**Background**
Packing lines and small press shops still lift cartons and blanks by hand from a conveyor to a pallet or die. They need a floor-mounted four-axis palletizing robot arm that does this for two shifts a day and keeps the load level throughout. The maker is a machine builder that buys its motors and gearing.

**Goals**
- Carry 10 kg, gripper included, at 1490 mm from the turning axis.
- Keep the tool face level within 0.5 degrees under full load.
- Turn at least 280 degrees at the waist, and the tool at least 300 degrees either way.
- Reach at least 130 degrees a second on the three main axes and 200 at the tool.
- Return to a taught point within 0.3 mm.
- Hold the load when power fails, and stop an overrun of the main axes without damage to major parts.

**Constraints**
- About 300 a year, at a middle price. That volume won't repay permanent moulds. Two fitters with a hoist assemble each arm.
- Mass up to 170 kg.
- The foot fits a 400 mm square and is held by M16 floor anchors. Sockets may reach 350 mm behind the turning axis, mating plugs excluded.
- A separate cabinet supplies 220 V and drives for 3650 W of motors in all.
- The tool face follows ISO 9409-1-50-4-M6. The gripper needs a 6 mm air line at 6 bar, 24 V at 1 A, three inputs and three outputs.
- Indoors, with carton dust and some oil mist. No washdown.
- Cables and air line must not catch on cartons, and must be replaceable without taking the axes apart.

The designer's answer:

**What 10 kg at 1.49 m asks of the joints**

I set the shoulder 165 mm ahead of the waist axis, then a 575 mm lower arm, a 600 mm forearm and a 165 mm wrist offset. With the lower arm 80 degrees forward and the forearm level, the reach is 165 + 575 sin 80° + 600 + 165 = 1496 mm.

If links keep the wrist level, the payload loads the shoulder as though it hung at the wrist pivot: 98 N x 1.166 m = 114 N m. With the arm's own weight I estimate 308 N m at the shoulder and 110 N m at the elbow. I assume that full speed, 148 degrees a second or 2.58 rad/s, is reached in 0.3 s. The wrist then accelerates at 2.58 / 0.3 x 1.166 = 10 m/s², so the shoulder sees up to about twice its static load, some 616 N m.

The shoulder gets a 1.5 kW motor and a 126:1 cycloidal reducer, good for 412 N m continuously and 1029 N m at peak. The elbow gets 750 W through 126:1, for 230 and 412 N m. At the waist I estimate an inertia of 48 kg m² at full reach. That needs 48 x 2.58 / 0.3 = 413 N m, and 1 kW through 121.3:1 gives 915 N m at peak. The tool axis has 400 W and an 80:1 strain-wave unit, for 34 N m rated.

Ordinary planetary gearing would be cheaper. But 3 minutes of arc of backlash at the waist is already 1.3 mm at the tool, against the 0.3 mm asked.

**Where the elbow motor goes**

It could sit in the turret and drive the forearm through a push rod. On a 100 mm lever the 412 N m peak would put 4.1 kN in that rod and its pivots. At the elbow, motor and reducer weigh about 6.9 kg and cost the shoulder 6.9 x 9.81 x 0.566 = 38 N m. The shoulder has 104 N m in hand, so the drive goes at the elbow and the rod disappears.

The lower arm hangs on one side of the turret, on the shoulder reducer's own bearings. A second support would add another bearing and an upright outside the arm, where the cables cross. Those bearings take 1660 N m of tilt, well above the waist drive's 915 N m peak. The lower arm is cranked sideways, so that the forearm runs in the waist's centre plane.

**Keeping the gripper level**

Payload and wrist make about 25 N m about the wrist pivot. A toothed belt inside the forearm would run on pulleys of perhaps 30 mm radius, at 830 N and with the belt's stretch. I use two parallelograms instead. One joins a post on the turret to a bell crank at the elbow, with 300 mm sides. The other joins the crank to the wrist, with 218 mm sides.

At the worst slope of the forearm, 20 degrees above level, the upper link still has a lever of 218 sin 25° = 92 mm, so it carries 25 / 0.092 = 272 N, or about 545 N when accelerating. The rear link's shortest lever is 143 mm, which gives 175 N and 350 N. A length error of 0.1 mm in the upper link tilts the tool by at most 0.06 degrees. The bores of each link and of the crank are therefore finished in one set-up.

The wrist is a fork on two preloaded taper roller bearings, whose thrust pushes the cheeks apart. The floor of the motor's cup runs on between the cheeks and ties them together.

**Iron below, aluminium above**

At 300 a year, sand casting suits the housings and arms: the patterns are cheap, and cores give hollow sections and cable ways. Fabrications would need jigs and much fitting for these shapes. The castings have 1.1 degrees of draft as a rule, and 2.5 mm of stock where they are cut.

Base, turret, post, waist plate and lower arm are ductile iron. The lower arm's walls are 7 mm. Even if the full 1029 N m reached the section through its lower cable slot, the stress would be about 1029 N m / 49 cm³ = 21 MPa. Forearm, crank, links and wrist bracket are aluminium A356, because iron there would weigh about 2.6 times as much, far out from the shoulder.

Link pins, the crank's stub and the wrist shaft are 42CrMo4, turned, hardened and ground for their bearings. Caps, washers and spacers are turned from C45. Sheet pieces and gaskets are laser-cut, which needs no tools.

The waist reducer takes 1760 N m of tilt. The shoulder's peak, the 48 kg of arm and load standing 165 mm forward, and the levelling links' 50 N m come to 1029 + 78 + 50 = 1157 N m.

**Cables through a turning waist**

An outside loop would have to follow 330 degrees of turn among the cartons. I choose a hollow waist reducer, with its motor 78 mm off the axis and a fixed tube through the middle. At least 700 mm of harness lies free to take the twist: 165 / 0.7 = 236 degrees a metre, on cable made for 360.

From there the lines run inside both arms and cross the shoulder, elbow and wrist in short free loops. Grommets and tube bushes are split, so the finished harness is drawn in from the base with its plugs on.

**Stopping it**

Spring brakes hold the waist, shoulder and elbow. The tool axis is vertical and needs none. Shoulder and elbow have polyurethane bumpers 3 degrees beyond each limit, between the two castings of their own joint, so no stop pushes on the levelling links.

At the waist, a lug meets rubber pads on a soft 18 mm pin. A full-speed crash brings ½ x 48 x 2.58² = 160 J. I estimate that a 22 mm pin would give way only at 17 kN, and 17 kN x 0.1285 m = 2.2 kN m would take the shoulder's bearings past their 1660 N m. They allow 1660 / 0.1285 = 12.9 kN. The force goes with the cube of the diameter, so 18 mm brings it to 17 x (18 / 22)³ = 9.3 kN, or 1.2 kN m. The pin then bends by 160 / 9.3 = 17 mm and must be replaced. It comes out behind the connector panel after two screws, once its pads are cut away: the bend carries their edge 25 + 17 = 42 mm off the middle of a window that reaches 28 mm to each side. The bare pin then needs the holder shifted and tipped a little, which is to be tested.

The forearm's slope depends on two joints, so no single stop can bound it. An inductive switch in the forearm's nose opens the stop circuit at about 23 degrees above level.

**Assembly and service**

The waist reducer, waist plate and turret are joined on the bench, lowered into the base and screwed from below. Then come the cable tube, the stop, the shoulder drive, the waist motor and the post. The lower arm is hoisted on, followed by the forearm with its drive, the crank, the rear link, the wrist and the upper link. The harness and covers go on last. Notches across each axis set the encoder zeros. Each cycloidal reducer has a grease inlet and an outlet on opposite sides of its gears.

**Check against the brief**

- Payload and reach: met on torque, with 10 kg at 1496 mm. The 1490 mm asked needs the forearm within 8 degrees of level, which the trip's new place must still allow (see overrun).
- Level within 0.5 degrees: to be tested. I estimate 0.1 degrees of tilt under load with the lower arm upright or forward, and 0.3 with it fully back. The slender crank and links are the price of a light arm.
- Travel: met, with 330 degrees at the waist and 360 either way at the tool.
- Speed: met by the gearing, at 148 and 222 degrees a second. The shoulder and elbow motors then turn at 3108 rpm, just over their rated 3000 and below their 5000 limit. Near the forearm's upper trip they will have to run slower, by an amount still to be worked out (see overrun).
- Return within 0.3 mm: to be tested.
- Two shifts: the holding torques are inside the continuous ratings. The effective torque over a working cycle, accelerations included, and the reducers' life under it aren't worked out yet. Life is to be tested.
- Holding on power failure: brakes are fitted, their grip is to be tested.
- Overrun: not yet met. The changes to the forearm's trips named here must be made and tested before release. They are not yet in the model, which still has the forearm's switch at about 23 degrees, and has no trip for the lowest slope. Every main axis has stops, but a full-speed waist crash costs a pin. For the shoulder and elbow it isn't shown that the bumpers can absorb such a crash: its energy, and the force on lugs and reducers, must be calculated before release. The waist crash's 1.2 kN m stays below the 1660 N m of the shoulder's bearings by my estimate, which is to be tested. A waist drive that pushed on at its peak would take up 915 / 0.1285 = 7.1 of the pin's 9.3 kN, so it must cut out early in the crash; that is to be tested too. The forearm's switch leaves about 9 degrees to stop in before the links meet anything, but slowing from full speed in 0.3 s takes 148 x 0.3 / 2 = 22, and 44 when shoulder and elbow both raise the forearm. It must trip earlier, by an angle to be found in braking tests, which costs some upward slope. Room for all 44 would put the trip 12 degrees below level and bar the level forearm, so a lower speed near the trip has to be worked out as well. The forearm's lowest slope and the tool axis are limited by the controller alone; the lowest slope needs a trip of its own in the stop circuit, at an angle from the same tests.
- Mass: not shown here. The specified figure is 150 kg of the 170 allowed, from my sum of the assemblies, which has to be set out piece by piece and confirmed on the scales.
- Floor: met, with a 338 mm foot, 18 mm holes for M16 anchors, and sockets reaching 284 mm behind the axis.
- Supply: met, 1000 + 1500 + 750 + 400 = 3650 W at 220 V.
- Tool face and gripper services: the services are met, with the air union and the socket on the forearm's far side. The face is not yet: its 50 mm circle, four M6 threads and 31.5 mm recess follow the standard, but the flange is 80 mm across where that gives 63, so it needs a 63 mm step at its face.
- Cables: replacement is met, as no axis is opened, though the clip and bush under the deck may mean lifting the robot off its anchors. Snagging is to be tested, since the three joint loops hang in the open on the arm's far side, and the gripper's own lines cross the wrist outside.
- Dust and oil mist: to be tested. The covers have gaskets, and the cycloidal reducers and the wrist shaft have lip seals.
- Volume: the processes suit 300 a year. Assembly by two fitters: to be tested. Price: not costed.

The reducers' fitting sizes must be confirmed on the supplier's drawings before any pattern is cut.

design.py (build123d, millimetres) builds the pieces and their assembly, and ends with product, the parts list, where each made piece names the folder of its shop programs. Its other words: bodies: what moves as one, the first standing still; joins: how the copies of a body hold; joints: a tree, each at 0 in the pose drawn; loops: pins that close a linkage; couples: gears, screws, belts and cables; cables: drawn only; order: each copy with the way it comes from, and how far; show: about six seconds of the product at work; stands: false if it is held, hung or bolted down; mounted: what a wall, door or bench holds; carries: the load of its use; yearly: how many are made in a year; spec: the ratings, loads, sizes and flows of such a product; drives: what moves each axis; tools: tool points with their payload. Part 1 of 5:

FILE: design.py
"""Four-axis palletizing arm, 10 kg, 1490 mm. The arm points to -x; every horizontal axis runs along y."""

import math
from dataclasses import dataclass
from functools import cache

from build123d import *


# ---------------------------------------------------------------- axes and links
SHOULDER_OFFSET, SHOULDER_HEIGHT = 165, 440
LOWER_ARM, FOREARM, WRIST_OFFSET, FLANGE_DROP = 575, 600, 165, 142
FOREARM_DIP = 22  # below level, as the robot stands
REAR_SIDE, REAR_ANGLE = 300, 36.5  # shoulder to the post's pin, and elbow to the crank's rear pin
FRONT_SIDE, FRONT_ANGLE = 218, 135  # elbow to the crank's front pin, and wrist pivot to the bracket's pin

# ---------------------------------------------------------------- foundry and shop
DRAFT, STOCK, LEAD = 1.1, 2.5, 0.5  # degrees; machining stock; lead-in chamfer
EDGE_BREAK = 0.3  # on the milled edges of the castings that are too long to tumble; it is cut, and not drawn
PILOT_PLAY, WIDE_PLAY, PRESS = 0.04, 0.14, 0.03  # off a spigot's diameter, and a large or hardened one's; off the bore that grips a dowel
SEAT_GRIP = 0.012  # of a bearing's ring: k5 on a ground shaft, M6 in a bore
BOND_PLAY = 0.025  # round or inside a ring that is set in retaining compound
TOOLING_HOLE, SMALL_TOOLING_HOLE, TOOLING_FROM_EYE = 6.6, 4.2, 36  # take the fixtures' screws
DRILL_POINT, TWIST_DRILL_POINT, FLAT_DRILL_POINT = 140, 118, 180  # on the machining centre, in a jig, and for a screw's seat
PITCH = {3: 0.5, 4: 0.7, 5: 0.8, 6: 1, 8: 1.25, 10: 1.5, 12: 1.75}
CLEARANCE = {3: 3.4, 4: 4.5, 5: 5.5, 6: 6.6, 8: 9, 10: 11}
CAP_HEAD = {3: (5.5, 2.5), 4: (7, 3), 5: (8.5, 4), 6: (10, 5), 8: (13, 6), 10: (16, 8)}  # ISO 4762: head, key
BUTTON_HEAD = {3: (5.7, 1.65, 2), 4: (7.6, 2.2, 2.5), 5: (9.5, 2.75, 3)}  # ISO 7380: head, height, key
SHEET, PANEL_SHEET = 3.04, 4.76
GASKET, GASKET_SET, FELT, FELT_SET = 1.5, 1.25, 3, 2.5  # as cut and as squeezed
CORD, GROOVE = 2, (1.6, 2.5)  # O-rings: cord; groove's depth and width
THIN_CORD, PILOT_GROOVE = 1.5, (1.2, 2)  # the same, round a motor's pilot
O_RING_LEAD, SEAL_LEAD = (1.6, 30), (27.5, 3.5)  # a bore's taper for an O-ring: length, angle; a sleeve's for a lip, DIN 3760: its end, its length
BONDED_SEAL = (6.7, 10, 1)  # M6, under the heads that stand in the grease of J2
PORT, PORT_PLUG = 8, (8, 2)  # grease ports, M8 x 1; their plugs' length, and what stands out
SHIM, END_FLOAT = (37, 47, 0.5), 0.15  # DIN 988, chosen at assembly; under a link pivot's cap
GREASE_WAY, CORED_PLAY = 5, 8  # the drilling behind a port; on the size of a cored way that a motor passes
DOWEL, ELBOW_DOWEL, FLANGE_DOWEL = (8, 20), (8, 24), (4, 10)
DIAMOND_HEAD, DIAMOND_SHANK, DIAMOND_LANDS = (7.99, 10), (6, 6), (1.6, 6)  # DIN 6321 form C, 8 g6; the lands' width, and across the relief
ZERO_NOTCH = (3.175, 3)  # width and depth; the pair across each axis is in line as the robot stands
BUMPER, BUMPER_NOSE, BUMPER_STUD = (25, 30), 8, (8, 16)  # polyurethane, at both ends of the shoulder's and the elbow's travel
CLIP, BUSH = (15, 2.5, 2, 11), (34, 44, 2, 10)  # P-clip: width, lined band, tab, screw off the bundle; snap bush: bore, rim, its height, shank
AIR_UNION, TOOL_SOCKET = (12, 1, 20), (16, 1.5, 11)  # the gripper's services: thread, pitch, length behind the seat
LIMIT_SWITCH, FITTING_NUT = (12, 1, 30), {12: (17, 3.5), 16: (19, 3)}  # the same of the overtravel switch; their nuts: across flats, thick
GROMMET_RIM, GROMMET_HEAD, CABLE_GRIP = 3, 8, 0.5  # a grommet's head: round the opening, high; off a cable's size in its way
FRAME, FRAME_WALL, FRAME_EAR, FRAME_SCREW = 10, 4, (7, 5), (4, 16)  # a cable entry frame: high, wall; its screws: off the head, the ear's radius
COUPLER, COUPLER_LENGTHS, COUPLER_PEG = (18, 12), (20, 12), (5, 6)  # an in-line connector: section; socket and plug; the socket's peg

# ---------------------------------------------------------------- base
FOOT, FOOT_CORNER, FOOT_HEIGHT, FOOT_EDGE = 338, 38, 18, 4
FOOT_RELIEF, FOOT_RELIEF_WIDTH = 2, 110
ANCHOR, ANCHOR_FAR, ANCHOR_NEAR = 18, 151, 115  # for M16 anchors
LIFTING_THREAD, LIFTING_SEAT, LIFTING_MOUTH = 10, 28, 3  # one hole of each corner takes a DIN 580 M10 eye, shank 17, collar 25, for 170 kg at 45 degrees
DRUM, DRUM_BORE, DRUM_FILLET = 304, 286, 9
BOX_REAR, BOX_WIDTH, BOX_TOP, BOX_WALL, BOX_RIM = 250, 176, 205, 7, 17
FLOOR_RECESS, FLOOR_CIRCLE = (318, 8), 302  # for the cover underneath
DECK, DECK_HUB, DECK_HUB_Z = (92, 106), 176, (86, 112)
CABLE_WINDOW = (110, 26, 84)  # from the box to under the deck: width, sill, lintel
J1_FACE = 108  # where the reducer's carrier stands
# The waist's stop: a lug under the turret meets rubber pads on a soft pin, which bends in a crash at full speed. It stands in a window of the drum,
# in sight behind the connector panel, and comes out with its holder after two screws; once it is bent, its pads are cut away first
J1_STOP, STOP_RADIUS, STOP_TOP = 166.5, 128.5, 135
STOP_PIN, STOP_PAD, STOP_PADS, STOP_LUG = 18, (27, 20), 3, (16, 166)  # a pad's width and height; the lug's width and foot
STOP_WINDOW, STOP_SEAT, STOP_SEAT_X = (56, 108, 197), (110, 98, 160), 158  # each a width, a foot and a top; the seat is a flat of the core
HOLDER_BAR, HOLDER_STEM, HOLDER_FLANGE, HOLDER_SCREWS = (101.6, 25.4), (50, 112.5), 16, 76  # the stem's width and its end
EARTH_AT = (-41, 150)  # the base's earth screw, on the stop's seat
J1_INLET_ANGLE, J1_INLET_RADIUS, J1_PORT, J1_INLET_RIB = 60, 47, 10, 20  # grease goes in at the drum's far side, along a rib of the deck, and up through the carrier
BASE_CLIP, BASE_CLIP_ANGLE, BASE_CLIP_RADIUS = 24, 30, 80  # squeezes the harness, which packs into 25.2, where its loop under the deck begins
TUBE, TUBE_BORE, TUBE_PILOT, TUBE_FLANGE, TUBE_CIRCLE, TUBE_TOP = 45, 38, 52, (80, 6), 66, 236
TUBE_LEAD = (41.6, 4.5)  # the taper that opens its seal's lip, DIN 3760: its end, its length
SOCKET_Y, SOCKET_Z, SOCKET_BACK, AIR_INLET = 30, 86, 18, (61, 134)
SOCKET_FLANGE, SOCKET_CUTOUT, SOCKET_HOLES = (43, 113), (35, 82), (32, 103)  # size 16 B bulkhead housing
BOARD, BOARD_HOLES, BOARD_Z, STANDOFF = (110, 40, 1.6), (102, 32), 163, 8
BOARD_PLUG, CELL_AT, CELL_PEGS = (40, 2.5), -9, ((2.75, 6), (49.25, -6))  # off the middle and pitch; an AA holder

# ---------------------------------------------------------------- turret
TURRET_BOTTOM, TURRET_RING, RING_TOP, RING_BORE, TURRET_WALL = 224, 302, 262, 228, 9
TURRET_Y = (-98, 88)
NECK_FRONT = ((141, 250), (141, 305, 80), (195, 358), (195, 470))  # radius, height, rounding
NECK_REAR = ((147, 250), (147, 274, 25), (165, 308, 50), (165, 470))
ROOF_HEIGHT, ROOF_SLOPE, ROOF = 420, 19, 15  # over the waist axis; degrees; thickness
LID_FRONT, LID_REAR, LID_CORNER, LID_HEIGHT, LID_WALL, LID_RIM = -60, 171, 133, 15, 4.5, 20  # along the roof
BARREL, BARREL_END, BARREL_BORE, BARREL_MOUTH, BARREL_Y, BARREL_SEAT_Y = 174, 171, 157, 143, (-100, 90), 2
CHIN_DROP, CHIN_FRONT = 124, 30  # the cable way under the shoulder cover
CHIN_WINDOW, CHIN_WINDOW_AT = (22, 34), (-111, 346)
COVER_Y, COVER_FACE, COVER_CHIN, COVER_WALL = (-137, -175), 129, (100, 42), 5
COVER_CIRCLE, COVER_SCREW_ANGLES, COVER_CHIN_SCREW, COVER_FOOT = 157, (60, 178, 256), (78, -82), 8
COVER_SPOT_FACE = (10, 2)  # under each screw's head, in the floor of its flute
RIBS = ((0.5, 21, -118, 347), (-55, 9, -108, 330))  # on the near side: x, width, face, top
ZERO_LUG = (12, 34, 17)  # stands out, wide, high
RATING_PLATE, RATING_PLATE_HOLES, RATING_PLATE_AT = (58, 36), (44, 14), (51, 340)
POWER_CABLE, LIGHT_CABLE, ENCODER_CABLE, AIR_TUBE, THIN_LEAD, BEND = 8, 7, 6, 6, 4, 3.6  # bend radius in diameters
HARNESS_HOLE, HARNESS_EXIT, LANE = 46, (-70, 322), 8.4
TURRET_CLIP, TURRET_CLIP_AT = 16, (-22, 355)  # squeezes the cables of J1 and J2, which pack into 16.9
THICK_WALL, THICK_WALL_FRONT = 21, (-74, 349)  # behind the post's foot, the clip and the shoulder's back stop
GROMMET_GRIP = (0.6, 1.5)  # over a machined and a cored opening
WAIST_PLATE, WAIST_HUB, WAIST_TOP, WAIST_FLANGE, WAIST_CEILING, WAIST_CIRCLE = 280, 224, 228, 14, 25, 254
PINION_HOLE, J1_MODULE, CENTRE_TEETH = 48, 1.5, (22, 82)
J2_FACE, J2_MOTOR_Y, J2_MOTOR_TURN, J2_PLATE, J2_PLATE_CIRCLE = 112, 16, -60, (134, 16), 121  # the motor's sockets face down and back
J2_OUTLET_ANGLE, J2_ZERO_ANGLE, J2_STEP_Y = 58, 255, 36  # the bore narrows to the motor plate's pilot at that y
J2_STOPS = (-28, 83)  # the arm's two bumpers meet the turret's lugs; the first 10 degrees before the arm would meet the post
BACK_LUG, FORWARD_LUG = (28, 30, TURRET_RING / 2), (22, 30, 108)  # each a section and the y of its end; the first is level with the ring, to lie on
POST_Y, POST_WIDTH, POST_KNEE = (92, 107), 33, (36, 528)
POST_FOOT, POST_FOOT_AT, POST_SCREWS = (72, 80), (28, 346), (44, 54)

# ---------------------------------------------------------------- lower arm
ARM_HALF_WIDTH = ((0, 84), (60, 66), (100, 62), (290, 56), (440, 53), (575, 56))  # height over the shoulder, half width
ARM_NEAR, ARM_THICK, ARM_CRANKED, ARM_WALL, ARM_EDGE = (110, 42), (37, 34), (120, 500), 7, 5
SHOULDER_HUB, SHOULDER_HUB_Y, SHOULDER_RECESS, SHOULDER_WEB = 168, (108, 148), 136, 13
ELBOW_HUB, ELBOW_HUB_Y, J3_FACE, STUB_FLOOR, CARRIER_PILOT = 128, (40, 78), 58, 68, 4
J3_INLET_ANGLE, J3_DOWEL_ANGLE = 30, 270  # between the groups of screws
SHOULDER_DOG, SHOULDER_BUMPER = (32, 24), (131, 128, 32)  # behind the hub: its section, and its bumper's seat
FORWARD_DOG, FORWARD_BUMPER = (-69, 23), (100, 103)  # under the hub, reaching over the barrel's end: its face's angle, thick at its root; its bumper's radius and y
ELBOW_DOG, ELBOW_DOG_Y = (53, 88, 15), (43, 70)  # on the elbow's hub: its face's angle, its end's radius, thick
ARM_HOLE, ARM_HOLES_Z = 36, (153, 293, 463)
ARM_SLOT, SLOT_CORNER, ARM_PAD_WIDTH = (26, 62), 8, 100  # the harness enters and leaves by pads on the far side; its plugs pass their slots
ARM_PADS = ((122, 154, (88, 148)), (440, 92, (392, 465)))  # the slot's height, the face's y, the pad's foot and top
ARM_EARTH_AT, ARM_TOOLING_AT = (25, 406), (8, 10)  # the earth screw, on the upper pad; tooling holes, off the middle of each near hole
ARM_PLATE, ARM_PLATE_CORNER, ARM_PLATE_HOLES, ARM_PLATE_Z = (62, 22), 9, 36, 104

# ---------------------------------------------------------------- forearm
BEAM_DEPTH, BEAM_WIDTH, BEAM_RIM, BEAM_RECESS, BEAM_WALL = (114, 54), 70, 5, 4, 6
BEAM_HOLLOW = (240, 7, 5000)  # of its back: from the elbow, depth, radius
HUB, HUB_Y, HUB_RELIEF, MOTOR_RECESS, J3_MOTOR_Y = 134, (-47, 20), 142, 106, -32
NOSE, NOSE_WIDTH = 62, 70
BEAM_HOLES = ((108, 46), (346, 22), (537, 20))  # in the near side: from the elbow, diameter
FAR_HOLES = ((200, HARNESS_HOLE), BEAM_HOLES[1])  # the harness enters by the first, which stays 45 clear of the lower arm at the elbow's stop
BEAM_TAPS = ((84, 17), (524, 11))  # for cable clips: from the elbow, above the middle
BEAM_PLATE, BEAM_PLATE_HOLES, BEAM_PLATE_AT = (34, 16), 18, (207, -3)
MOTOR_WAY, MOTOR_WAY_X, MOTOR_WAY_ANGLE = (13, 30), -50.5, 43  # passes the in-line plugs of the elbow motor's leads, from the floor of its recess
COUPLER_AT = (-118, 8, 10)  # where these meet the harness, behind the first near hole: x, y, and off the middle
NOSE_HOLE, NOSE_HOLE_X, AIR_OUTLET_X, TOOL_SOCKET_X = 28, -470, -380, -415  # in the far side: for the wrist motor's cables and the gripper
# The elbow's stops act between forearm and lower arm: a lug on the forearm's far side carries two bumpers, which meet the arm's front edge and its dog
J3_STOPS, J3_STOP_ARMS, ELBOW_BUMPER_Y, ELBOW_LUG = (-26, 105), (85, 79), 54, (28, 26)  # their levers about the elbow; a seat's width, and the metal behind it

# ---------------------------------------------------------------- bell crank and links
CRANK_Y, CRANK_HUB, CRANK_HUB_Y, CRANK_RIM, CRANK_RECESS = (93, 107), 74, (86, 116), 4, 3
CRANK_CROWN, CRANK_REAR_KNEE, CRANK_FRONT_KNEE = (40, 210, 1000), (112, 150, 175), (-62, 104, 175)  # x, z, radius
CRANK_WINDOW = ((-128, 153, 10), (10, 177, 650), (120, 175, 20), (120, 143, 20), (66, 106, 150), (28, 58, 14), (-30, 58, 14), (-62, 112, 150))
CRANK_GUSSET, CRANK_PANEL_END = (42, 16, 10), 47  # at the rear boss: reach from its axis, height, thickness
BOSS, BOSS_LENGTH, BOSS_LIP, EYE_GAP = 45, 45, 3, 2
REAR_BOSS_Y, FRONT_BOSS_Y, WRIST_BOSS_Y = (107, 62), (122, 77), (26, 53)  # the cap's face, the link's face
EYE, EYE_LENGTH, LONG_EYE_LENGTH = 44, 20, 30
REAR_LINK_Y, REAR_LINK_WIDTH, REAR_LINK_KNEE, LINK_RIM, LINK_RECESS = (42, 55), 28, (104, 182, 170), 3.5, 3
TRUSS_SPAN, TRUSS_BAYS, TRUSS_RIB = (0.14, 0.8), 14, 3
UPPER_LINK_Y, UPPER_LINK_DEPTH = (57, 73), 25
LINK_BEARING, CRANK_BEARING, WRIST_BEARING = (15, 28, 7), (25, 47, 12), (25, 47, 15)  # 6902, 6005, 32005
SMALL_CAP, SMALL_CAP_CIRCLE, LARGE_CAP, LARGE_CAP_CIRCLE, CAP_SPIGOT = (44, 5), 36, (72, 8), 59, 3
LARGE_CAP_DISH = (36, 2.5)
PIN_HEAD, SMALL_WASHER, LARGE_WASHER = (18.6, 2.5), (22, 11), (40, 6)
SPACER, SPACER_NOSE, EYE_SPACER = 27.4, (18.8, 0.4), 23.5  # a spacer's body keeps it near the middle of its bore, and its nose bears on the inner ring
EYE_COLLAR, COLLAR_ROOM = (25.4, 0.8), (26, 1.5)  # keeps the eye spacer behind the boss's lip
STUB_FLANGE, STUB_SHOULDER, STUB_END = (90, 7), 31, 3.2

# ---------------------------------------------------------------- wrist
CUP, CUP_WALL, CUP_BOTTOM, CUP_RIM, CUP_FLOOR, CUP_FLOOR_END = 106, 9, -80, -49, 14, -72
TALL_WALL_Y, TOP_BOSS, FORK_BOSS, FORK_Y = 20, 68, 74, (37, 63)
WRIST_WINDOW = ((-137, 128, 10), (-42, 42, 16), (-54, 8, 20), (-104, -12, 20), (-137, -12, 10))
J4_PLATE, J4_PLATE_SPIGOT, J4_PLATE_RECESS, MOTOR_WINDOW = (108, 15), (96, 2), 9, 64
J4_PLATE_RELIEF = 0.3  # between its rim and the cup, so that it bears on its spigot's end alone
WAVE_FLANGE, WAVE_BODY, WAVE_OUTPUT = (93, 15), (72, 31), (58, 34)  # size 20 unit: diameter, down from its top
WAVE_CIRCLE, WAVE_OUTPUT_CIRCLE, WAVE_SEAL = 82, 46, 58
TOOL_FLANGE, TOOL_CIRCLE, TOOL_RECESS = (80, 24), 50, (31.5, 6)  # ISO 9409-1-50-4-M6
WRIST_SEAL, TUBE_SEAL = (30, 47, 7), (45, 62, 8)
WRIST_ENTRY, WRIST_FRAME_TURN = (-128.5, -38), 20  # the motor's cables come in by the far wall
TRIP_TAB, TRIP_GAP = (25, 40, 72), 2  # on the far cheek: its edges pass the overtravel switch's axis at these slopes of the forearm above level; its radius
FORK_BLEND = 12
# The cup's floor runs on up the keel and ends in a lip round the forearm's nose; it ties the cheeks together against the taper bearings' thrust
NOSE_ROOM, FORK_LIP, FORK_FLOOR_FILLET = 70, 12, 3
FORK_LIP_ANGLES = (213, 242, 265)  # about the pivot: its top, under the nose's set screw; its root; its end, clear of the raised forearm
CUP_DRAIN, CUP_DRAIN_X = 6, -100  # through the floor, behind the motor's plate
KEY_PLAY, PLUG = 0.3, (18, 22, 13)  # over a key's back; a small motor plug's width, length and height
ROUND_SOCKET, ROUND_PLUG = (23, 16), (26, 50)  # M23: across, high; its straight plug, which passes the waist's tube: across, long beyond the socket


@dataclass(frozen=True)
class Servo:
    """A flanged servo motor. Its flange lies on z = 0, the shaft points to +z and the sockets face +x."""
    frame: float
    corners: float
    flange: float
    pilot: float
    circle: float
    screw: int
    shaft: float
    shaft_length: float
    key: tuple  # width, length, depth in the shaft
    body: float
    cap: tuple  # the encoder's housing: across, long
    brake: float  # its length
    plugs: tuple  # power and encoder: off the middle, and behind the flange
    leads: float  # the angle at which the cables leave the plugs; 0 is toward the flange
    end_screw: tuple  # in the shaft: thread, and how far from the flange its head bears
    round_socket: bool = False


@dataclass(frozen=True)
class Reducer:
    """A two-stage cycloidal reducer. Its output face lies on z = 0, and lengths count back from there."""
    output: float
    body: float
    flange: float
    flange_at: tuple
    length: float
    plate: float  # the carrier's output flange
    disc: float
    sun: float  # the pitch circles of the gear that drives the three crankshafts, and of theirs
    planet: float
    case_screws: tuple  # thread, circle, angles
    output_screws: tuple
    bore: float


def every(count, first=0):
    return tuple(first + 360 * k / count for k in range(count))


J1_MOTOR = Servo(100, 135, 12, 95, 115, 8, 19, 30, (6, 20, 3.5), 128, (70, 28), 30, ((-19, 100), (12, 108)), 180, (6, 34), True)
J2_MOTOR = Servo(100, 135, 12, 95, 115, 8, 19, 30, (6, 20, 3.5), 152, (70, 28), 30, ((0, 52), (0, 84)), 90, (5, 47), True)
J3_MOTOR = Servo(80, 104, 8, 70, 90, 6, 19, 30, (6, 20, 3.5), 86, (68, 20), 24, ((-10, 70), (10, 70)), 0, (5, 47))
J4_MOTOR = Servo(60, 80, 7, 50, 70, 4, 14, 30, (5, 16, 3), 68, (54, 22), 0, ((-10, 28), (-10, 53)), 90, (4, 34))
# Flanges, pilots, lengths and screws are those of the sizes RV-50C, RV-42N and RV-25N
# J2 and J3: 16 teeth drive 50, module 1 and 0.8, and the discs run on 40 pins: 1 + 40 x 50 / 16 = 126
THREE_GROUPS = tuple(a + b for a in every(3, 30) for b in (-26, 0, 26))
J1_REDUCER = Reducer(160, 182, 222, (32, 54), 70, 26, 10, 66, 40, (10, 204, every(8, 22.5)), (10, 128, every(12, 15)), 56)
J2_REDUCER = Reducer(118, 136, 159, (14, 26), 65.5, 24, 8, 16, 50, (6, 148, every(16, 11.25)), (10, 86, THREE_GROUPS), 34)
J3_REDUCER = Reducer(94, 113, 133, (25, 38), 62, 22, 7, 12.8, 40, (5, 123, every(16, 11.25)), (8, 72, THREE_GROUPS), 30)
RATIO, J4_RATIO, CENTRE_RATIO = 126, 80, 32.54
INPUT_HUB, INPUT_GEAR = (36, 6), (35, 47)  # its hub's diameter and start, and its teeth, which lie beyond the shaft's end; from the motor's flange
CENTRE_BEARING, REDUCER_SEAL, LIP_GRIP = (55, 72, 9), 6, 0.6  # 6811; a reducer's own lip seal: its width, and how far the carrier spreads its lip
CARRIER_BEARING, CARRIER_LIP = (55, 68, 7), (64, 2)  # 6711, open, in the hold flange of J1's carrier; the lip under its outer ring: bore, thick
CENTRE_COLLAR, CENTRE_NOSE, CENTRE_FLOAT = 59, 1, 0.5  # the centre gear stands by its collar on the 6711; its lead-in beyond that ring; end room over the 6811
MOTOR_SEALS, MOTOR_NOSE = {19: (20, 35, 7), 14: (15, 26, 7)}, 3  # by its shaft, the oil seal that a motor is ordered with, flush with its pilot; that pilot's length

# ---------------------------------------------------------------- places worked out from the sizes
X, Y, Z = Vector(1, 0, 0), Vector(0, 1, 0), Vector(0, 0, 1)
UP, DOWN = (Align.CENTER, Align.CENTER, Align.MIN), (Align.CENTER, Align.CENTER, Align.MAX)
CUT, KEEP = Mode.SUBTRACT, Mode.INTERSECT


def polar(radius, angle):
    return radius * math.cos(math.radians(angle)), radius * math.sin(math.radians(angle))


def on_side(point, y=0):
    return Vector(point[0], y, point[1])


def lean(depth):
    """What the draft takes off a wall of that depth."""
    return abs(depth) * math.tan(math.radians(DRAFT))


REAR_PIN, FRONT_PIN = polar(REAR_SIDE, REAR_ANGLE), polar(FRONT_SIDE, FRONT_ANGLE)
SHOULDER_XZ = (-SHOULDER_OFFSET, SHOULDER_HEIGHT)
SHOULDER = on_side(SHOULDER_XZ)
ELBOW = SHOULDER + Z * LOWER_ARM
WRIST = ELBOW + on_side(polar(FOREARM, 180 + FOREARM_DIP))
POST_PIN = SHOULDER + on_side(REAR_PIN)
POST_PIN_XZ = (POST_PIN.X, POST_PIN.Z)
TOOL_POINT = WRIST - X * WRIST_OFFSET - Z * FLANGE_DROP
ROOF_PLANE = Plane(Pos(0, 0, ROOF_HEIGHT) * Rot(0, ROOF_SLOPE, 0))
FOOT_PARTING = FOOT_HEIGHT - FOOT_EDGE
DRUM_TOP = TURRET_BOTTOM - FELT_SET
PANEL_X = BOX_REAR + GASKET_SET
PANEL_Z = (FOOT_PARTING + BOX_TOP) / 2
WAIST_BOTTOM = J1_FACE + J1_REDUCER.flange_at[1]
J1_PINION, CENTRE_WHEEL = (J1_MODULE * teeth for teeth in CENTRE_TEETH)
J1_MOTOR_X = (J1_PINION + CENTRE_WHEEL) / 2
J2_FLANGE_Y = J2_FACE - J2_REDUCER.flange_at[1]
J4_MOTOR_Z = CUP_BOTTOM + J4_PLATE_SPIGOT[1]
WAVE_Z = CUP_BOTTOM - J4_PLATE[1] + J4_PLATE_RECESS


def ring(circle, angles, level=0, centre=(0, 0)):
    """Points on a circle about z."""
    return tuple(Vector(centre[0] + x, centre[1] + y, level) for x, y in (polar(circle / 2, a) for a in angles))


def side_ring(circle, angles, y, centre=(0, 0)):
    """Points on a circle about y."""
    return tuple(Vector(p.X, y, p.Y) for p in ring(circle, angles, 0, centre))


def four(size, centre=(0, 0)):
    return tuple((centre[0] + a * size[0] / 2, centre[1] + b * size[1] / 2) for a, b in ((-1, -1), (1, -1), (1, 1), (-1, 1)))


def facing(point, way, across=None):
    """The place at that point whose z runs along way."""
    return Location(Plane(point, x_dir=across or (Y if abs(way.X) > 0.9 else X - way * way.X), z_dir=way))


# ================================================================ modelling features
def outline(corners):
    """A face in XY through corners (x, y) or (x, y, radius)."""
    points, ends = [Vector(c[0], c[1]) for c in corners], []
    for k, (corner, point) in enumerate(zip(corners, points)):
        back, on = (points[k - 1] - point).normalized(), (points[(k + 1) % len(points)] - point).normalized()
        radius, half = corner[2] if len(corner) > 2 else 0, math.radians(back.get_angle(on)) / 2
        reach = radius / math.tan(half)
        ends.append((point + back * reach, point + (back + on).normalized() * (radius / math.sin(half) - radius), point + on * reach) if radius else (point,))
    edges = []
    for here, then in zip(ends, ends[1:] + ends[:1]):
        if len(here) == 3:
            edges.append(Edge.make_three_point_arc(*here))
        if (then[0] - here[-1]).length > 1e-4:
            edges.append(Edge.make_line(here[-1], then[0]))
    face = Face(Wire(edges))
    return face if face.normal_at().Z > 0 else -face


def rounded_box(size, radius, centre=(0, 0)):
    return outline([(*corner, radius) for corner in four(size, centre)])


def side(y):
    """The plane across y in which side views are drawn, as (x, z)."""
    return Plane.XZ.offset(-y)


def drafted(face, plane, length, edge=0, draft=DRAFT):
    """The face drawn out of its plane by length, leaning in by the draft, with its far edge rounded."""
    solid = Solid.extrude_taper(face, Z * abs(length), draft)
    solid = solid if solid.center().Z > 0 else solid.mirror(Plane.XY)
    if edge:
        solid = solid.fillet(edge, solid.faces().sort_by(Axis.Z)[-1].edges())
    return (solid if length > 0 else solid.mirror(Plane.XY)).moved(Location(plane))


def web(face, span, parting=None, edge=0, draft=DRAFT, mode=Mode.ADD):
    """A cast plate of that side view between two values of y, drafted both ways from the parting."""
    parting = sum(span) / 2 if parting is None else parting
    add(drafted(face, side(parting), parting - span[0], edge, draft).fuse(drafted(face, side(parting), parting - span[1], edge, draft)), mode=mode)


def prism(face, plane, length, mode=Mode.ADD):
    extrude(plane * face, amount=length, dir=plane.z_dir, mode=mode)


def spin(profile, place=Location(), mode=Mode.ADD, arc=360):
    """Revolves corners (radius, z) or (radius, z, rounding) about the z of a place."""
    return add(Solid.revolve(Plane.XZ * outline(profile), arc, Axis.Z).moved(place), mode=mode)


def upright(d, span, centre=(0, 0), mode=Mode.ADD):
    with Locations((*centre, min(span))):
        Cylinder(d / 2, abs(span[1] - span[0]), align=UP, mode=mode)


def crosswise(d, span, centre=(0, 0), mode=Mode.ADD):
    with Locations(facing(on_side(centre, min(span)), Y)):
        Cylinder(d / 2, abs(span[1] - span[0]), align=UP, mode=mode)


def blend(part, addition, radius, only=lambda edge: True):
    """Adds a shape to the part in hand, with a fillet where the two meet."""
    before = part.part
    add(addition)
    fillet([edge for edge in new_edges(before, addition, combined=part.part) if only(edge)], radius)


def boss(d, span, parting, centre=(0, 0), edge=0, mode=Mode.ADD):
    """A cast boss along y: d across at its longer end, and widest at the parting."""
    low, high = sorted(span)
    widest = d / 2 + max(lean(parting - low), lean(high - parting))
    wall = [(widest - lean(y - parting), y, edge * (y != parting)) for y in sorted({low, min(max(parting, low), high), high})]
    return spin([(0, low), *wall, (0, high)], facing(on_side(centre), Y), mode)


def block(xs, ys, zs, mode=Mode.ADD):
    with Locations((min(xs), min(ys), min(zs))):
        Box(*(abs(b - a) for a, b in (xs, ys, zs)), align=Align.MIN, mode=mode)


@dataclass(frozen=True)
class Land:
    """A round face, machined flat; way points into the metal, and inner is a hole that it already has."""
    name: str
    at: Vector
    way: Vector
    d: float
    inner: float = 0
    stock: float = STOCK

    def cutters(self):
        return [Solid.make_cylinder(self.d / 2, self.stock + 1, Plane(self.at, z_dir=-self.way))]


@dataclass(frozen=True)
class Pad:
    """A flat, machined across a cast pad; its size counts along x first."""
    name: str
    at: Vector
    way: Vector
    size: tuple
    stock: float = STOCK

    def cutters(self):
        return [Solid.extrude(rounded_box(self.size, 0), Z * (self.stock + 1)).moved(facing(self.at, -self.way))]


@dataclass(frozen=True)
class Rebate:
    """A step right across the end of a bar; at lies at the foot of its wall, and out points from there to the edge."""
    name: str
    at: Vector
    way: Vector
    out: Vector
    size: tuple  # from the wall, and along it
    depth: float

    def cutters(self):
        return [Solid.extrude(rounded_box(self.size, 0, (self.size[0] / 2, 0)), Z * self.depth).moved(facing(self.at, -self.way, self.out))]


@dataclass(frozen=True)
class Seat:
    """A flat-bottomed bore, opened from a cored hole of diameter inner; a fit is finished to size and has a lead-in."""
    name: str
    at: Vector
    way: Vector
    d: float
    depth: float
    inner: float = 0
    fit: bool = True
    floor: bool = False  # the cored hole is blind, with stock on its floor
    in_line: bool = False  # a line bore finishes it
    lead: tuple = (LEAD, 45)  # its length, and its angle from the axis

    def cutters(self):
        r, (length, angle) = self.d / 2, self.lead
        mouth = [(r + length * math.tan(math.radians(angle)), 0), (r, length)] if self.fit else [(r, 0)]
        return [Solid.revolve(Plane.XZ * outline([(0, 0), *mouth, (r, self.depth), (0, self.depth)]), 360, Axis.Z).moved(facing(self.at, self.way))]


@dataclass(frozen=True)
class LineBore:
    """One pass of the boring head that brings roughed seats into line."""
    name: str
    at: Vector
    way: Vector
    d: float
    depth: float

    def cutters(self):
        return [Solid.make_cylinder(self.d / 2, self.depth, Plane(self.at, z_dir=self.way))]


@dataclass(frozen=True)
class Holes:
    """Drilled, tapped or reamed holes; depth is that of the full size, and sink a counterbore (diameter, depth)."""
    name: str
    points: tuple
    way: Vector
    d: float
    depth: float
    kind: str = "drill"
    sink: tuple = ()
    fine: float = 0
    above: float = 0  # cast metal that may stand over the mouth
    point: float = DRILL_POINT

    @property
    def pitch(self):
        return self.fine or PITCH[self.d]

    @property
    def drill(self):
        if self.kind == "ream":
            return round(self.d) - (0.2 if self.d < 13 else 0.5)
        return round(self.d - self.pitch + 0.01, 1) if self.kind == "tap" else self.d

    @property
    def drilled(self):
        return self.depth + (2 * self.pitch if self.kind == "tap" else 1.5 * (self.kind == "ream"))

    @property
    def tip(self):
        return self.drilled + self.drill / 2 / math.tan(math.radians(self.point / 2))

    def cutters(self):
        r, top = self.d / 2, -self.above
        mouth = [(self.sink[0] / 2, top), (self.sink[0] / 2, self.sink[1]), (r, self.sink[1])] if self.sink else [(r, top)]
        under = [(self.drill / 2, self.depth), (self.drill / 2, self.drilled)] if self.kind != "drill" else []
        cutter = Solid.revolve(Plane.XZ * outline([(0, top), *mouth, (r, self.depth), *under, (0, self.tip)]), 360, Axis.Z)
        return [cutter.moved(facing(point, self.way)) for point in self.points]

    def seats(self, under=0):
        """Where the heads of screws bear, on a piece of thickness under that lies on these holes."""
        return [facing(p + self.way * ((self.sink[1] if self.sink else 0) - under), -self.way) for p in self.points]


@dataclass(frozen=True)
class Notch:
    """A zero mark, slotted from the rim of a machined face; way points into the metal, and along from the rim inward."""
    name: str
    at: Vector
    way: Vector
    along: Vector
    length: float = 5

    def cutters(self):
        width, depth = ZERO_NOTCH
        return [Solid.extrude(rounded_box((2 * self.length, width), width / 2), Z * depth).moved(facing(self.at, self.way, self.along))]


def machine(*features):
    for feature in features:
        add(feature.cutters(), mode=CUT)


def turned(outside, inside=()):
    """Revolves a turned piece from (diameter, z) steps, both in order of rising z."""
    core = inside or ((0, outside[0][1]), (0, outside[-1][1]))
    spin([(d / 2, z) for d, z in (*outside, *core[::-1])])


def step(d, z0, z1, first=0, last=0):
    """A length of one diameter, with chamfers at its ends; negative ones open a bore."""
    start = ((d - 2 * first, z0), (d, z0 + abs(first))) if first else ((d, z0),)
    return start + (((d, z1 - abs(last)), (d - 2 * last, z1)) if last else ((d, z1),))


def motor_holes(motor, points, way, depth):
    return Holes("motor screws", points(motor.circle, every(4, 45)), way, motor.screw, depth, "tap")


def cap_holes(large, centre, y, way):
    d, circle, depth = (5, LARGE_CAP_CIRCLE, 12) if large else (3, SMALL_CAP_CIRCLE, 8)
    return Holes("cap screws", side_ring(circle, every(4), y, centre), way, d, depth, "tap")


def dowel_hole(points, way, dowel=DOWEL, tight=False, depth=0):
    """Takes half of a dowel, if no depth is given."""
    return Holes("dowel", tuple(points), way, dowel[0] - PRESS * tight, depth or dowel[1] / 2 + 1, "ream")


def side_notch(d, angle, y, way, centre=(0, 0), length=5):
    """The zero mark in the end of a hub along y."""
    return Notch("zero mark", side_ring(d, (angle,), y, centre)[0], way, on_side(polar(-1, angle)), length)


def bumper_hole(seat, way, depth=BUMPER_STUD[1] + 1):
    return Holes("bumper", (seat,), way, BUMPER_STUD[0], depth, "tap")


def frame_ears(width):
    """The screws of the cable entry frame over an opening of that width."""
    return four((width + 2 * (GROMMET_RIM + FRAME_EAR[0]), 0))[:2]


def frame_holes(width, centre, y, depth, turn=0):
    """They lie along x, in a far side."""
    return Holes("frame screws", side_ring(2 * frame_ears(width)[1][0], every(2, turn), y, centre), -Y, FRAME_SCREW[0], depth, "tap")


def fitting_hole(name, fitting, point, way, wall):
    return Holes(name, (point,), way, fitting[0], wall + 2 * fitting[1], "tap", fine=fitting[1])


def motor_passage(motor, place, length):
    """The cored way that a motor's flange passes."""
    with BuildPart(mode=Mode.PRIVATE) as way:
        prism(rounded_box((motor.frame + CORED_PLAY,) * 2, 4), Plane.XY, length)
        upright(motor.corners + CORED_PLAY, (0, length), mode=KEEP)
    return way.part.moved(place)


def pivot_housing(centre, span):
    """What is cut in a link pivot's boss from the cap's side: face, bearing bore, room for the spacer's collar, lip and screw holes."""
    way, length = Y * math.copysign(1, span[1] - span[0]), abs(span[1] - span[0])
    mouth = on_side(centre, span[0])
    return (Land("cap face", mouth, way, BOSS + 5), Seat("lip", mouth, way, LINK_BEARING[1] - 4, length + 0.5, fit=False),
            Seat("collar room", mouth, way, COLLAR_ROOM[0], length - BOSS_LIP + COLLAR_ROOM[1], fit=False),
            Seat("6902 seat", mouth, way, LINK_BEARING[1] - SEAT_GRIP, length - BOSS_LIP, LINK_BEARING[1] - 4), cap_holes(False, centre, span[0], way))


def grease_ports(points, way, depth):
    return Holes("grease ports", tuple(points), way, PORT, depth, "tap", fine=1)


def radial_port(mouth, inward, length, port=PORT, way=GREASE_WAY):
    """A grease port in a cast wall, and the way behind it."""
    return Holes("grease port", (mouth,), inward, port, PORT_PLUG[0] + 1, "tap", fine=1, above=1), Holes("grease way", (mouth,), inward, way, length, point=TWIST_DRILL_POINT)


def pilot_recess(motor, at, way, inner):
    """Takes the O-ring that the motor's flange squeezes."""
    return Seat("O-ring recess", at, way, motor.pilot + 2 * PILOT_GROOVE[1], PILOT_GROOVE[0], inner, fit=False)


# ================================================================ base
ANCHORS = [tuple(Vector(*p, 0) for p in four(size)) for size in ((2 * ANCHOR_FAR, 2 * ANCHOR_NEAR), (2 * ANCHOR_NEAR, 2 * ANCHOR_FAR))]
ANCHOR_HOLES = Holes("anchor holes", ANCHORS[0], Z, ANCHOR, FOOT_HEIGHT + 1)
LIFTING_TAPS = Holes("lifting eyes", ANCHORS[1], Z, LIFTING_THREAD, FOOT_HEIGHT + STOCK + 2 * PITCH[LIFTING_THREAD], "tap")
LIFTING_SEATS = [Seat(name, point + Z * level, -Z, d, depth, fit=False) for name, level, d, depth in (
    ("eye's seat", FOOT_HEIGHT + STOCK, LIFTING_SEAT, STOCK), ("thread's mouth", FOOT_HEIGHT, ANCHOR, LIFTING_MOUTH)) for point in ANCHORS[1]]
FOOT_PAD = (FOOT - FOOT_RELIEF_WIDTH) / 2
BASE_SCREW_HOLES = Holes("carrier screws", ring(*J1_REDUCER.output_screws[1:], DECK_HUB_Z[0]), Z, CLEARANCE[10], DECK_HUB_Z[1] - DECK_HUB_Z[0] + STOCK + 1)
TUBE_TAPS = Holes("tube screws", ring(TUBE_CIRCLE, every(4, 45), DECK_HUB_Z[0]), Z, 5, 12, "tap")
HOLDER_TAPS = Holes("holder screws", tuple(Vector(STOP_SEAT_X, y, z) for y, z in four((HOLDER_SCREWS, 0), (0, STOP_TOP - HOLDER_BAR[1] / 2))[:2]), -X, 10, 25, "tap")
BASE_DOWEL = dowel_hole(ring(J1_REDUCER.output_screws[1], (0,), J1_FACE), -Z, DIAMOND_SHANK, True, DIAMOND_SHANK[1] + 1)
BASE_CLIP_TAP = Holes("harness clip", ring(2 * BASE_CLIP_RADIUS, (BASE_CLIP_ANGLE,), DECK_HUB_Z[0]), Z, 6, 12, "tap")
J1_INLET_Z = sum(DECK) / 2
J1_INLET_MOUTH = DRUM / 2 + lean(DRUM_TOP - J1_INLET_Z)
J1_INLET = radial_port(Vector(*polar(J1_INLET_MOUTH, J1_INLET_ANGLE), J1_INLET_Z), Vector(polar(-1, J1_INLET_ANGLE)), J1_INLET_MOUTH - J1_INLET_RADIUS - 3, J1_PORT, J1_PORT - 1)
J1_RISER = Holes("grease way", ring(2 * J1_INLET_RADIUS, (J1_INLET_ANGLE,), J1_FACE), -Z, PORT, J1_FACE - J1_INLET_Z + GREASE_WAY / 2)
BASE_EARTH_TAP = Holes("earth screw", (Vector(STOP_SEAT_X, *EARTH_AT),), -X, 5, 11, "tap")
PANEL = (BOX_WIDTH - 10, BOX_TOP - FOOT_PARTING - 4)
PANEL_SCREWS = (*four((PANEL[0] - 13, PANEL[1] - 13)), *four((PANEL[0] - 13, 0))[:2], *four((0, PANEL[1] - 13))[1:3])
PANEL_TAPS = Holes("panel screws", tuple(Vector(BOX_REAR, y, PANEL_Z + z) for y, z in PANEL_SCREWS), -X, 5, 10, "tap")
FLOOR_TAPS = Holes("floor cover screws", ring(FLOOR_CIRCLE, every(8, 22.5), FLOOR_RECESS[1]), Z, 5, 10, "tap")
BASE_TOOLING = Holes("drain and tooling holes", ring(DRUM_BORE - 50, every(4, 45), DECK[1]), -Z, TOOLING_HOLE, DECK[1] - DECK[0] + 1)
BASE_UNDERSIDE = (*(Pad("foot pad", Vector(x, y, 0), Z, (FOOT_PAD + 4, FOOT_PAD + 4)) for x, y in four((FOOT - FOOT_PAD, FOOT - FOOT_PAD))),
                  Seat("floor cover recess", Vector(), Z, *FLOOR_RECESS, DRUM_BORE, fit=False), Land("deck underside", Z * DECK_HUB_Z[0], Z, DECK_HUB + 4, TUBE_PILOT - 6),
                  Seat("tube pilot", Z * DECK_HUB_Z[0], Z, TUBE_PILOT, DECK_HUB_Z[1] - DECK_HUB_Z[0] + STOCK + 1, TUBE_PILOT - 6, in_line=True, lead=O_RING_LEAD),
                  ANCHOR_HOLES, LIFTING_TAPS, BASE_SCREW_HOLES, TUBE_TAPS, FLOOR_TAPS, BASE_CLIP_TAP)
BASE_TOP = (Land("drum rim", Z * DRUM_TOP, -Z, DRUM + 4, DRUM_BORE), Land("deck top", Z * DECK_HUB_Z[1], -Z, DECK_HUB + 4, TUBE_PILOT),
            Seat("carrier pilot", Z * DECK_HUB_Z[1], -Z, J1_REDUCER.output + PILOT_PLAY, DECK_HUB_Z[1] - J1_FACE, TUBE_PILOT),
            LineBore("tube pilot", Z * J1_FACE, -Z, TUBE_PILOT, J1_FACE - DECK_HUB_Z[0] + 0.5),
            Notch("zero mark", Vector(-DRUM / 2, 0, DRUM_TOP), -Z, X, 3), *LIFTING_SEATS, BASE_DOWEL, J1_RISER)


def connection_box(rear=BOX_REAR):
    plan = rounded_box((rear + 20, BOX_WIDTH), 0, (rear / 2 + 10, 0))
    with BuildPart() as box:
        add(drafted(plan, Plane.XY.offset(FOOT_PARTING), BOX_TOP - FOOT_PARTING, 4))
        block((DRUM_BORE / 4, rear), (-BOX_WIDTH, BOX_WIDTH), (0, DRUM_TOP), KEEP)
    return box.part

@cache
def base_skin():
    plan, root = rounded_box((FOOT, FOOT), FOOT_CORNER), DRUM / 2 + lean(DRUM_TOP - FOOT_HEIGHT)
    with BuildPart() as skin:
        spin([(0, FOOT_PARTING), (root, FOOT_PARTING), (DRUM / 2, DRUM_TOP + STOCK), (0, DRUM_TOP + STOCK)])
        blend(skin, connection_box(), 3, lambda edge: edge.center().Z > FOOT_HEIGHT)
        add(drafted(plan, Plane.XY.offset(FOOT_PARTING), FOOT_EDGE, FOOT_EDGE - 0.5))
        add(drafted(plan, Plane.XY.offset(FOOT_PARTING), -FOOT_PARTING - STOCK))
        for turn in (0, 90):
            with Locations(Rot(0, 0, turn)):
                add(drafted(rounded_box((FOOT + 20, FOOT_RELIEF_WIDTH + 2), 0), Plane.XY.offset(-STOCK), STOCK + FOOT_RELIEF, draft=10), mode=CUT)
        spin([(0, FOOT_PARTING), (root + DRUM_FILLET, FOOT_PARTING), (root + DRUM_FILLET, FOOT_HEIGHT), (root - 0.1, FOOT_HEIGHT, DRUM_FILLET - 0.5), (root - 0.6, 2 * FOOT_HEIGHT), (0, 2 * FOOT_HEIGHT)])
        with Locations(*(point + Z * (FOOT_HEIGHT - 1) for point in ANCHORS[1])):
            Cone(LIFTING_SEAT / 2 - 0.5, LIFTING_SEAT / 2 - 1, STOCK + 0.5, align=UP)
    return skin.part


def rear_view(width, foot, top, corner):
    return rounded_box((width, top - foot), corner, (0, (foot + top) / 2))


@cache
def base_room():
    """Under the deck, over the deck and inside the box, with the windows for the cables and the stop."""
    bore, hub, hole = DRUM_BORE / 2, DECK_HUB / 2, TUBE_PILOT / 2 - 3
    low, high = DECK_HUB_Z[0] - STOCK, DECK_HUB_Z[1] + STOCK
    with BuildPart() as box:
        prism(rounded_box((BOX_WIDTH - 2 * BOX_WALL - 6, BOX_TOP - FOOT_PARTING - 2 * BOX_WALL), 8, (0, PANEL_Z)), Plane.YZ, BOX_REAR - 15)
        prism(rounded_box((BOX_WIDTH - 2 * BOX_RIM - 6, BOX_TOP - FOOT_PARTING - 2 * BOX_RIM), 8, (0, PANEL_Z)), Plane.YZ, BOX_REAR)
        upright(DRUM + 2, (0, DRUM_TOP), mode=CUT)
        prism(rear_view(*STOP_SEAT, 6), Plane.YZ, STOP_SEAT_X, CUT)
    with BuildPart() as room:
        spin([(0, -STOCK), (bore, -STOCK), (bore, DECK[0], 6), (hub, DECK[0], 3), (hub, low), (hole, low), (hole, high), (hub, high), (hub, DECK[1], 2),
              (bore, DECK[1], 6), (bore, DRUM_TOP + STOCK), (0, DRUM_TOP + STOCK)])
        spin([(0, 0), (J1_INLET_RIB / 2, 0), (J1_INLET_RIB / 2, J1_INLET_MOUTH - hub + 5), (0, J1_INLET_MOUTH - hub + 5)], facing(J1_INLET[0].points[0], J1_INLET[0].way), CUT)
        add(box.part)
        for window, corner in ((CABLE_WINDOW, 15), (STOP_WINDOW, 3)):
            prism(rear_view(*window, corner), Plane.YZ.offset(hub + 10), bore - hub + 15)
    return room.part


def make_base():
    with BuildPart() as base:
        add(base_skin())
        add(base_room(), mode=CUT)
        machine(BASE_TOOLING, *BASE_UNDERSIDE, *BASE_TOP, PANEL_TAPS, HOLDER_TAPS, BASE_EARTH_TAP, *J1_INLET)
    return base.part


HOLDER_X, HOLDER_Z = (HOLDER_STEM[1], STOP_SEAT_X + HOLDER_FLANGE), STOP_TOP - HOLDER_BAR[1] / 2
HOLDER_STEM_SIDE = (*(Rebate("flange", Vector(STOP_SEAT_X, 0, HOLDER_Z) + out * HOLDER_STEM[0] / 2, X, out, ((HOLDER_BAR[0] - HOLDER_STEM[0]) / 2, HOLDER_BAR[1]), STOP_SEAT_X - HOLDER_X[0]) for out in (-Y, Y)),
                    Holes("holder screws", HOLDER_TAPS.points, X, CLEARANCE[10], HOLDER_FLANGE + 0.5))
STOP_PIN_HOLE = Holes("stop pin", (Vector(STOP_RADIUS, 0, STOP_TOP),), -Z, STOP_PIN, HOLDER_BAR[1] + 1, "ream")


def make_stop_holder():
    with BuildPart() as holder:
        prism(rounded_box(HOLDER_BAR, 0, (0, HOLDER_Z)), Plane.YZ.offset(HOLDER_X[0]), HOLDER_X[1] - HOLDER_X[0])
        machine(*HOLDER_STEM_SIDE, STOP_PIN_HOLE)
    return holder.part


def make_stop_buffer():
    """A pad of polyurethane rubber, 95 Shore A. It follows the drum, and its ends lie flat on the lug."""
    half = 180 - J1_STOP
    apex = STOP_LUG[0] / 2 / math.sin(math.radians(half))
    with BuildPart() as pad:
        with BuildSketch() as plan:
            Circle(STOP_RADIUS + STOP_PAD[0] / 2)
            Circle(STOP_RADIUS - STOP_PAD[0] / 2, mode=CUT)
            add(Pos(apex, 0) * outline([(0, 0), polar(DRUM, -half), polar(DRUM, half)]), mode=KEEP)
            fillet(plan.vertices(), 3)
            with Locations((STOP_RADIUS, 0)):
                Circle((STOP_PIN - GROMMET_GRIP[0]) / 2, mode=CUT)
        extrude(amount=STOP_PAD[1])
    return pad.part


# ================================================================ waist plate: carries the J1 reducer below, the motor and turret above
WAIST_ANGLES = tuple(range(45, 316, 30))
WAIST_SCREW_HOLES = Holes("turret screws", ring(WAIST_CIRCLE, WAIST_ANGLES, WAIST_TOP), -Z, CLEARANCE[10], WAIST_FLANGE + STOCK + 1)
WAIST_TOOLING = Holes("tooling holes", ring(WAIST_CIRCLE, (90, 270), WAIST_TOP), -Z, TOOLING_HOLE, WAIST_FLANGE + STOCK + 1)
J1_CASE_TAPS = Holes("case screws", ring(*J1_REDUCER.case_screws[1:], WAIST_BOTTOM), Z, 10, 22, "tap")
J1_MOTOR_TAPS = motor_holes(J1_MOTOR, lambda d, a: ring(d, a, WAIST_TOP, (J1_MOTOR_X, 0)), -Z, WAIST_FLANGE + 2 * STOCK)
J1_GREASE = grease_ports(ring(116, (90, 270), WAIST_TOP), -Z, WAIST_CEILING + 2)
WAIST_DOWEL = dowel_hole(ring(WAIST_CIRCLE, (180,), WAIST_TOP), -Z, tight=True)
WAIST_UNDER = WAIST_TOP - WAIST_FLANGE - STOCK  # the flange's underside stays as cast
WAIST_ROOF = WAIST_TOP - WAIST_CEILING
WAIST_OUTSIDE = step(WAIST_PLATE - WIDE_PLAY, WAIST_BOTTOM, WAIST_TOP, 0, LEAD)
BEARING_TOP = WAIST_ROOF + CENTRE_BEARING[2]
SEAL_TOP = BEARING_TOP + 1 + TUBE_SEAL[2]
CENTRE_BEARING_Z = WAIST_ROOF - CENTRE_FLOAT
# The centre bearing is pressed on its gear, which turns under the load; its outer ring stands still, and slides into its seat on retaining compound
WAIST_INSIDE = (*step(J1_REDUCER.body + PILOT_PLAY, WAIST_BOTTOM, WAIST_ROOF, -1), *step(CENTRE_BEARING[1] + BOND_PLAY, WAIST_ROOF, BEARING_TOP, -LEAD),
                *step(TUBE_SEAL[1], BEARING_TOP, SEAL_TOP, -1), *step(TUBE + 3, SEAL_TOP, WAIST_TOP))
WAIST_MOTOR_SIDE = (Seat("pinion room", Vector(J1_MOTOR_X, 0, WAIST_TOP), -Z, PINION_HOLE, INPUT_GEAR[1] + 3, fit=False),
                    pilot_recess(J1_MOTOR, Vector(J1_MOTOR_X, 0, WAIST_TOP), -Z, PINION_HOLE),
                    Seat("motor pilot", Vector(J1_MOTOR_X, 0, WAIST_TOP - PILOT_GROOVE[0]), -Z, J1_MOTOR.pilot, 2.3, PINION_HOLE), WAIST_SCREW_HOLES, WAIST_DOWEL, J1_MOTOR_TAPS, J1_GREASE)
WAIST_REDUCER_SIDE = (J1_CASE_TAPS, *(Seat("screw's seat", point, Z, CAP_HEAD[10][0] + 2, STOCK, fit=False) for point in ring(WAIST_CIRCLE, WAIST_ANGLES, WAIST_UNDER)))
WAIST_CORED = (J1_REDUCER.body - 2 * STOCK, TUBE - 4)


@cache
def waist_casting():
    hub, flange, bore, hole = WAIST_HUB / 2, WAIST_PLATE / 2 + STOCK, WAIST_CORED[0] / 2, WAIST_CORED[1] / 2
    bottom, top, roof = WAIST_BOTTOM - STOCK, WAIST_TOP + STOCK, WAIST_ROOF - STOCK
    lug = rounded_box((flange - hub, STOP_LUG[0] + lean(WAIST_UNDER - STOP_LUG[1])), 3, (STOCK + 0.5 - (flange + hub) / 2, 0))
    with BuildPart() as casting:
        spin([(hole + 0.8, roof), (bore - 1.2, roof, 4), (bore, bottom), (hub, bottom), (hub + lean(WAIST_UNDER - bottom), WAIST_UNDER, 3), (flange - 0.5, WAIST_UNDER), (flange, top), (hole, top)])
        add(drafted(lug, Plane.XY.offset(WAIST_UNDER + 1), STOP_LUG[1] - WAIST_UNDER - 1, 2))
    return casting.part


def make_waist_plate():
    with BuildPart() as plate:
        turned(WAIST_OUTSIDE, WAIST_INSIDE)
        add(waist_casting(), mode=KEEP)
        machine(WAIST_TOOLING, *WAIST_MOTOR_SIDE, *WAIST_REDUCER_SIDE)
    return plate.part


# ================================================================ turret
def shoulder_outline(d, drop, front, centre=(0, 0)):
    """The shoulder's circle, with the chin that hangs from its rear."""
    r, (x, z) = d / 2, centre
    leaves = r * math.tan(math.radians(35))
    knee = (front - 30, -leaves - (r + front - 30) * math.tan(math.radians(20)))
    corners = ((r, r, r), (-r, r, r), (-r, -leaves, r), (*knee, 30), (front, -drop, 12), (r, -drop, (r - front) * 0.55))
    return outline([(x + a, z + b, c) for a, b, c in corners])


def lid_outline(inset=0):
    near, far = TURRET_Y[0] + 3 + inset, TURRET_Y[1] - 3 - inset
    front, corner = LID_FRONT + inset, LID_CORNER - inset * 0.6
    return outline([(front, near, 12), (corner, near, 12), (LID_REAR + 9 - inset, -2, 150 - inset), (corner + 8, far, 12), (front, far, 12)])


COVER_SCREWS = (*((p.X, p.Y) for p in ring(COVER_CIRCLE, COVER_SCREW_ANGLES)), COVER_CHIN_SCREW)
LID_SCREWS = tuple((x, y) for x in (LID_FRONT + 14, 36, LID_CORNER - 14) for y in (TURRET_Y[0] + 13, TURRET_Y[1] - 13))
TURRET_TAPS = Holes("waist plate screws", ring(WAIST_CIRCLE, WAIST_ANGLES, WAIST_TOP), Z, 10, 19, "tap")
TURRET_DOWEL = dowel_hole(WAIST_DOWEL.points, Z)
J2_CASE_TAPS = Holes("case screws", side_ring(*J2_REDUCER.case_screws[1:], J2_FLANGE_Y, SHOULDER_XZ), -Y, 6, 15, "tap")
J2_PLATE_TAPS = Holes("motor plate screws", side_ring(J2_PLATE_CIRCLE, every(4, J2_MOTOR_TURN), J2_MOTOR_Y, SHOULDER_XZ), -Y, 6, J2_MOTOR_Y - BARREL_SEAT_Y + 2 * PITCH[6], "tap")
J2_OUTLET_Y = (J2_STEP_Y + J2_FACE - J2_REDUCER.length) / 2
J2_OUTLET_MOUTH = BARREL / 2 + lean(STOCK - BARREL_Y[0] - J2_OUTLET_Y)
J2_OUTLET = radial_port(SHOULDER + on_side(polar(J2_OUTLET_MOUTH, J2_OUTLET_ANGLE), J2_OUTLET_Y), on_side(polar(-1, J2_OUTLET_ANGLE)), J2_OUTLET_MOUTH - J2_REDUCER.body / 2 + 1)
TURRET_CLIP_HOLE = Holes("harness clip", (on_side(TURRET_CLIP_AT, TURRET_Y[1]),), -Y, CLEARANCE[6], THICK_WALL + 1)
TURRET_FRAME_TAPS = frame_holes(HARNESS_HOLE, HARNESS_EXIT, TURRET_Y[1], TURRET_WALL + 2)
POST_TAPS = Holes("post screws", tuple(on_side(p, POST_Y[0]) for p in four(POST_SCREWS, POST_FOOT_AT)), -Y, 10, 18, "tap")
POST_DOWEL_XZ = four((POST_SCREWS[0], 0), POST_FOOT_AT)[:2]
POST_DOWELS = dowel_hole((on_side(p, POST_Y[0]) for p in POST_DOWEL_XZ), -Y, tight=True)
COVER_TAPS = Holes("cover screws", tuple(SHOULDER + on_side(p, BARREL_Y[0]) for p in COVER_SCREWS), Y, 5, 10, "tap")
RATING_TAPS = Holes("plate screws", tuple(on_side(p, TURRET_Y[0]) for p in four(RATING_PLATE_HOLES, RATING_PLATE_AT)), Y, 3, TURRET_WALL + 2, "tap")
LID_TAPS = Holes("lid screws", tuple(ROOF_PLANE.from_local_coords(p) for p in LID_SCREWS), -ROOF_PLANE.z_dir, 5, 10, "tap")
TURRET_UNDERSIDE = (Land("ring underside", Z * TURRET_BOTTOM, Z, TURRET_RING + 2 * ZERO_LUG[0] + 6, RING_BORE),
                    Seat("waist plate pilot", Z * TURRET_BOTTOM, Z, WAIST_PLATE, WAIST_TOP - TURRET_BOTTOM, RING_BORE), TURRET_TAPS, TURRET_DOWEL,
                    Notch("zero mark", Vector(-TURRET_RING / 2 - ZERO_LUG[0], 0, TURRET_BOTTOM), Z, X, ZERO_LUG[0] - 2))
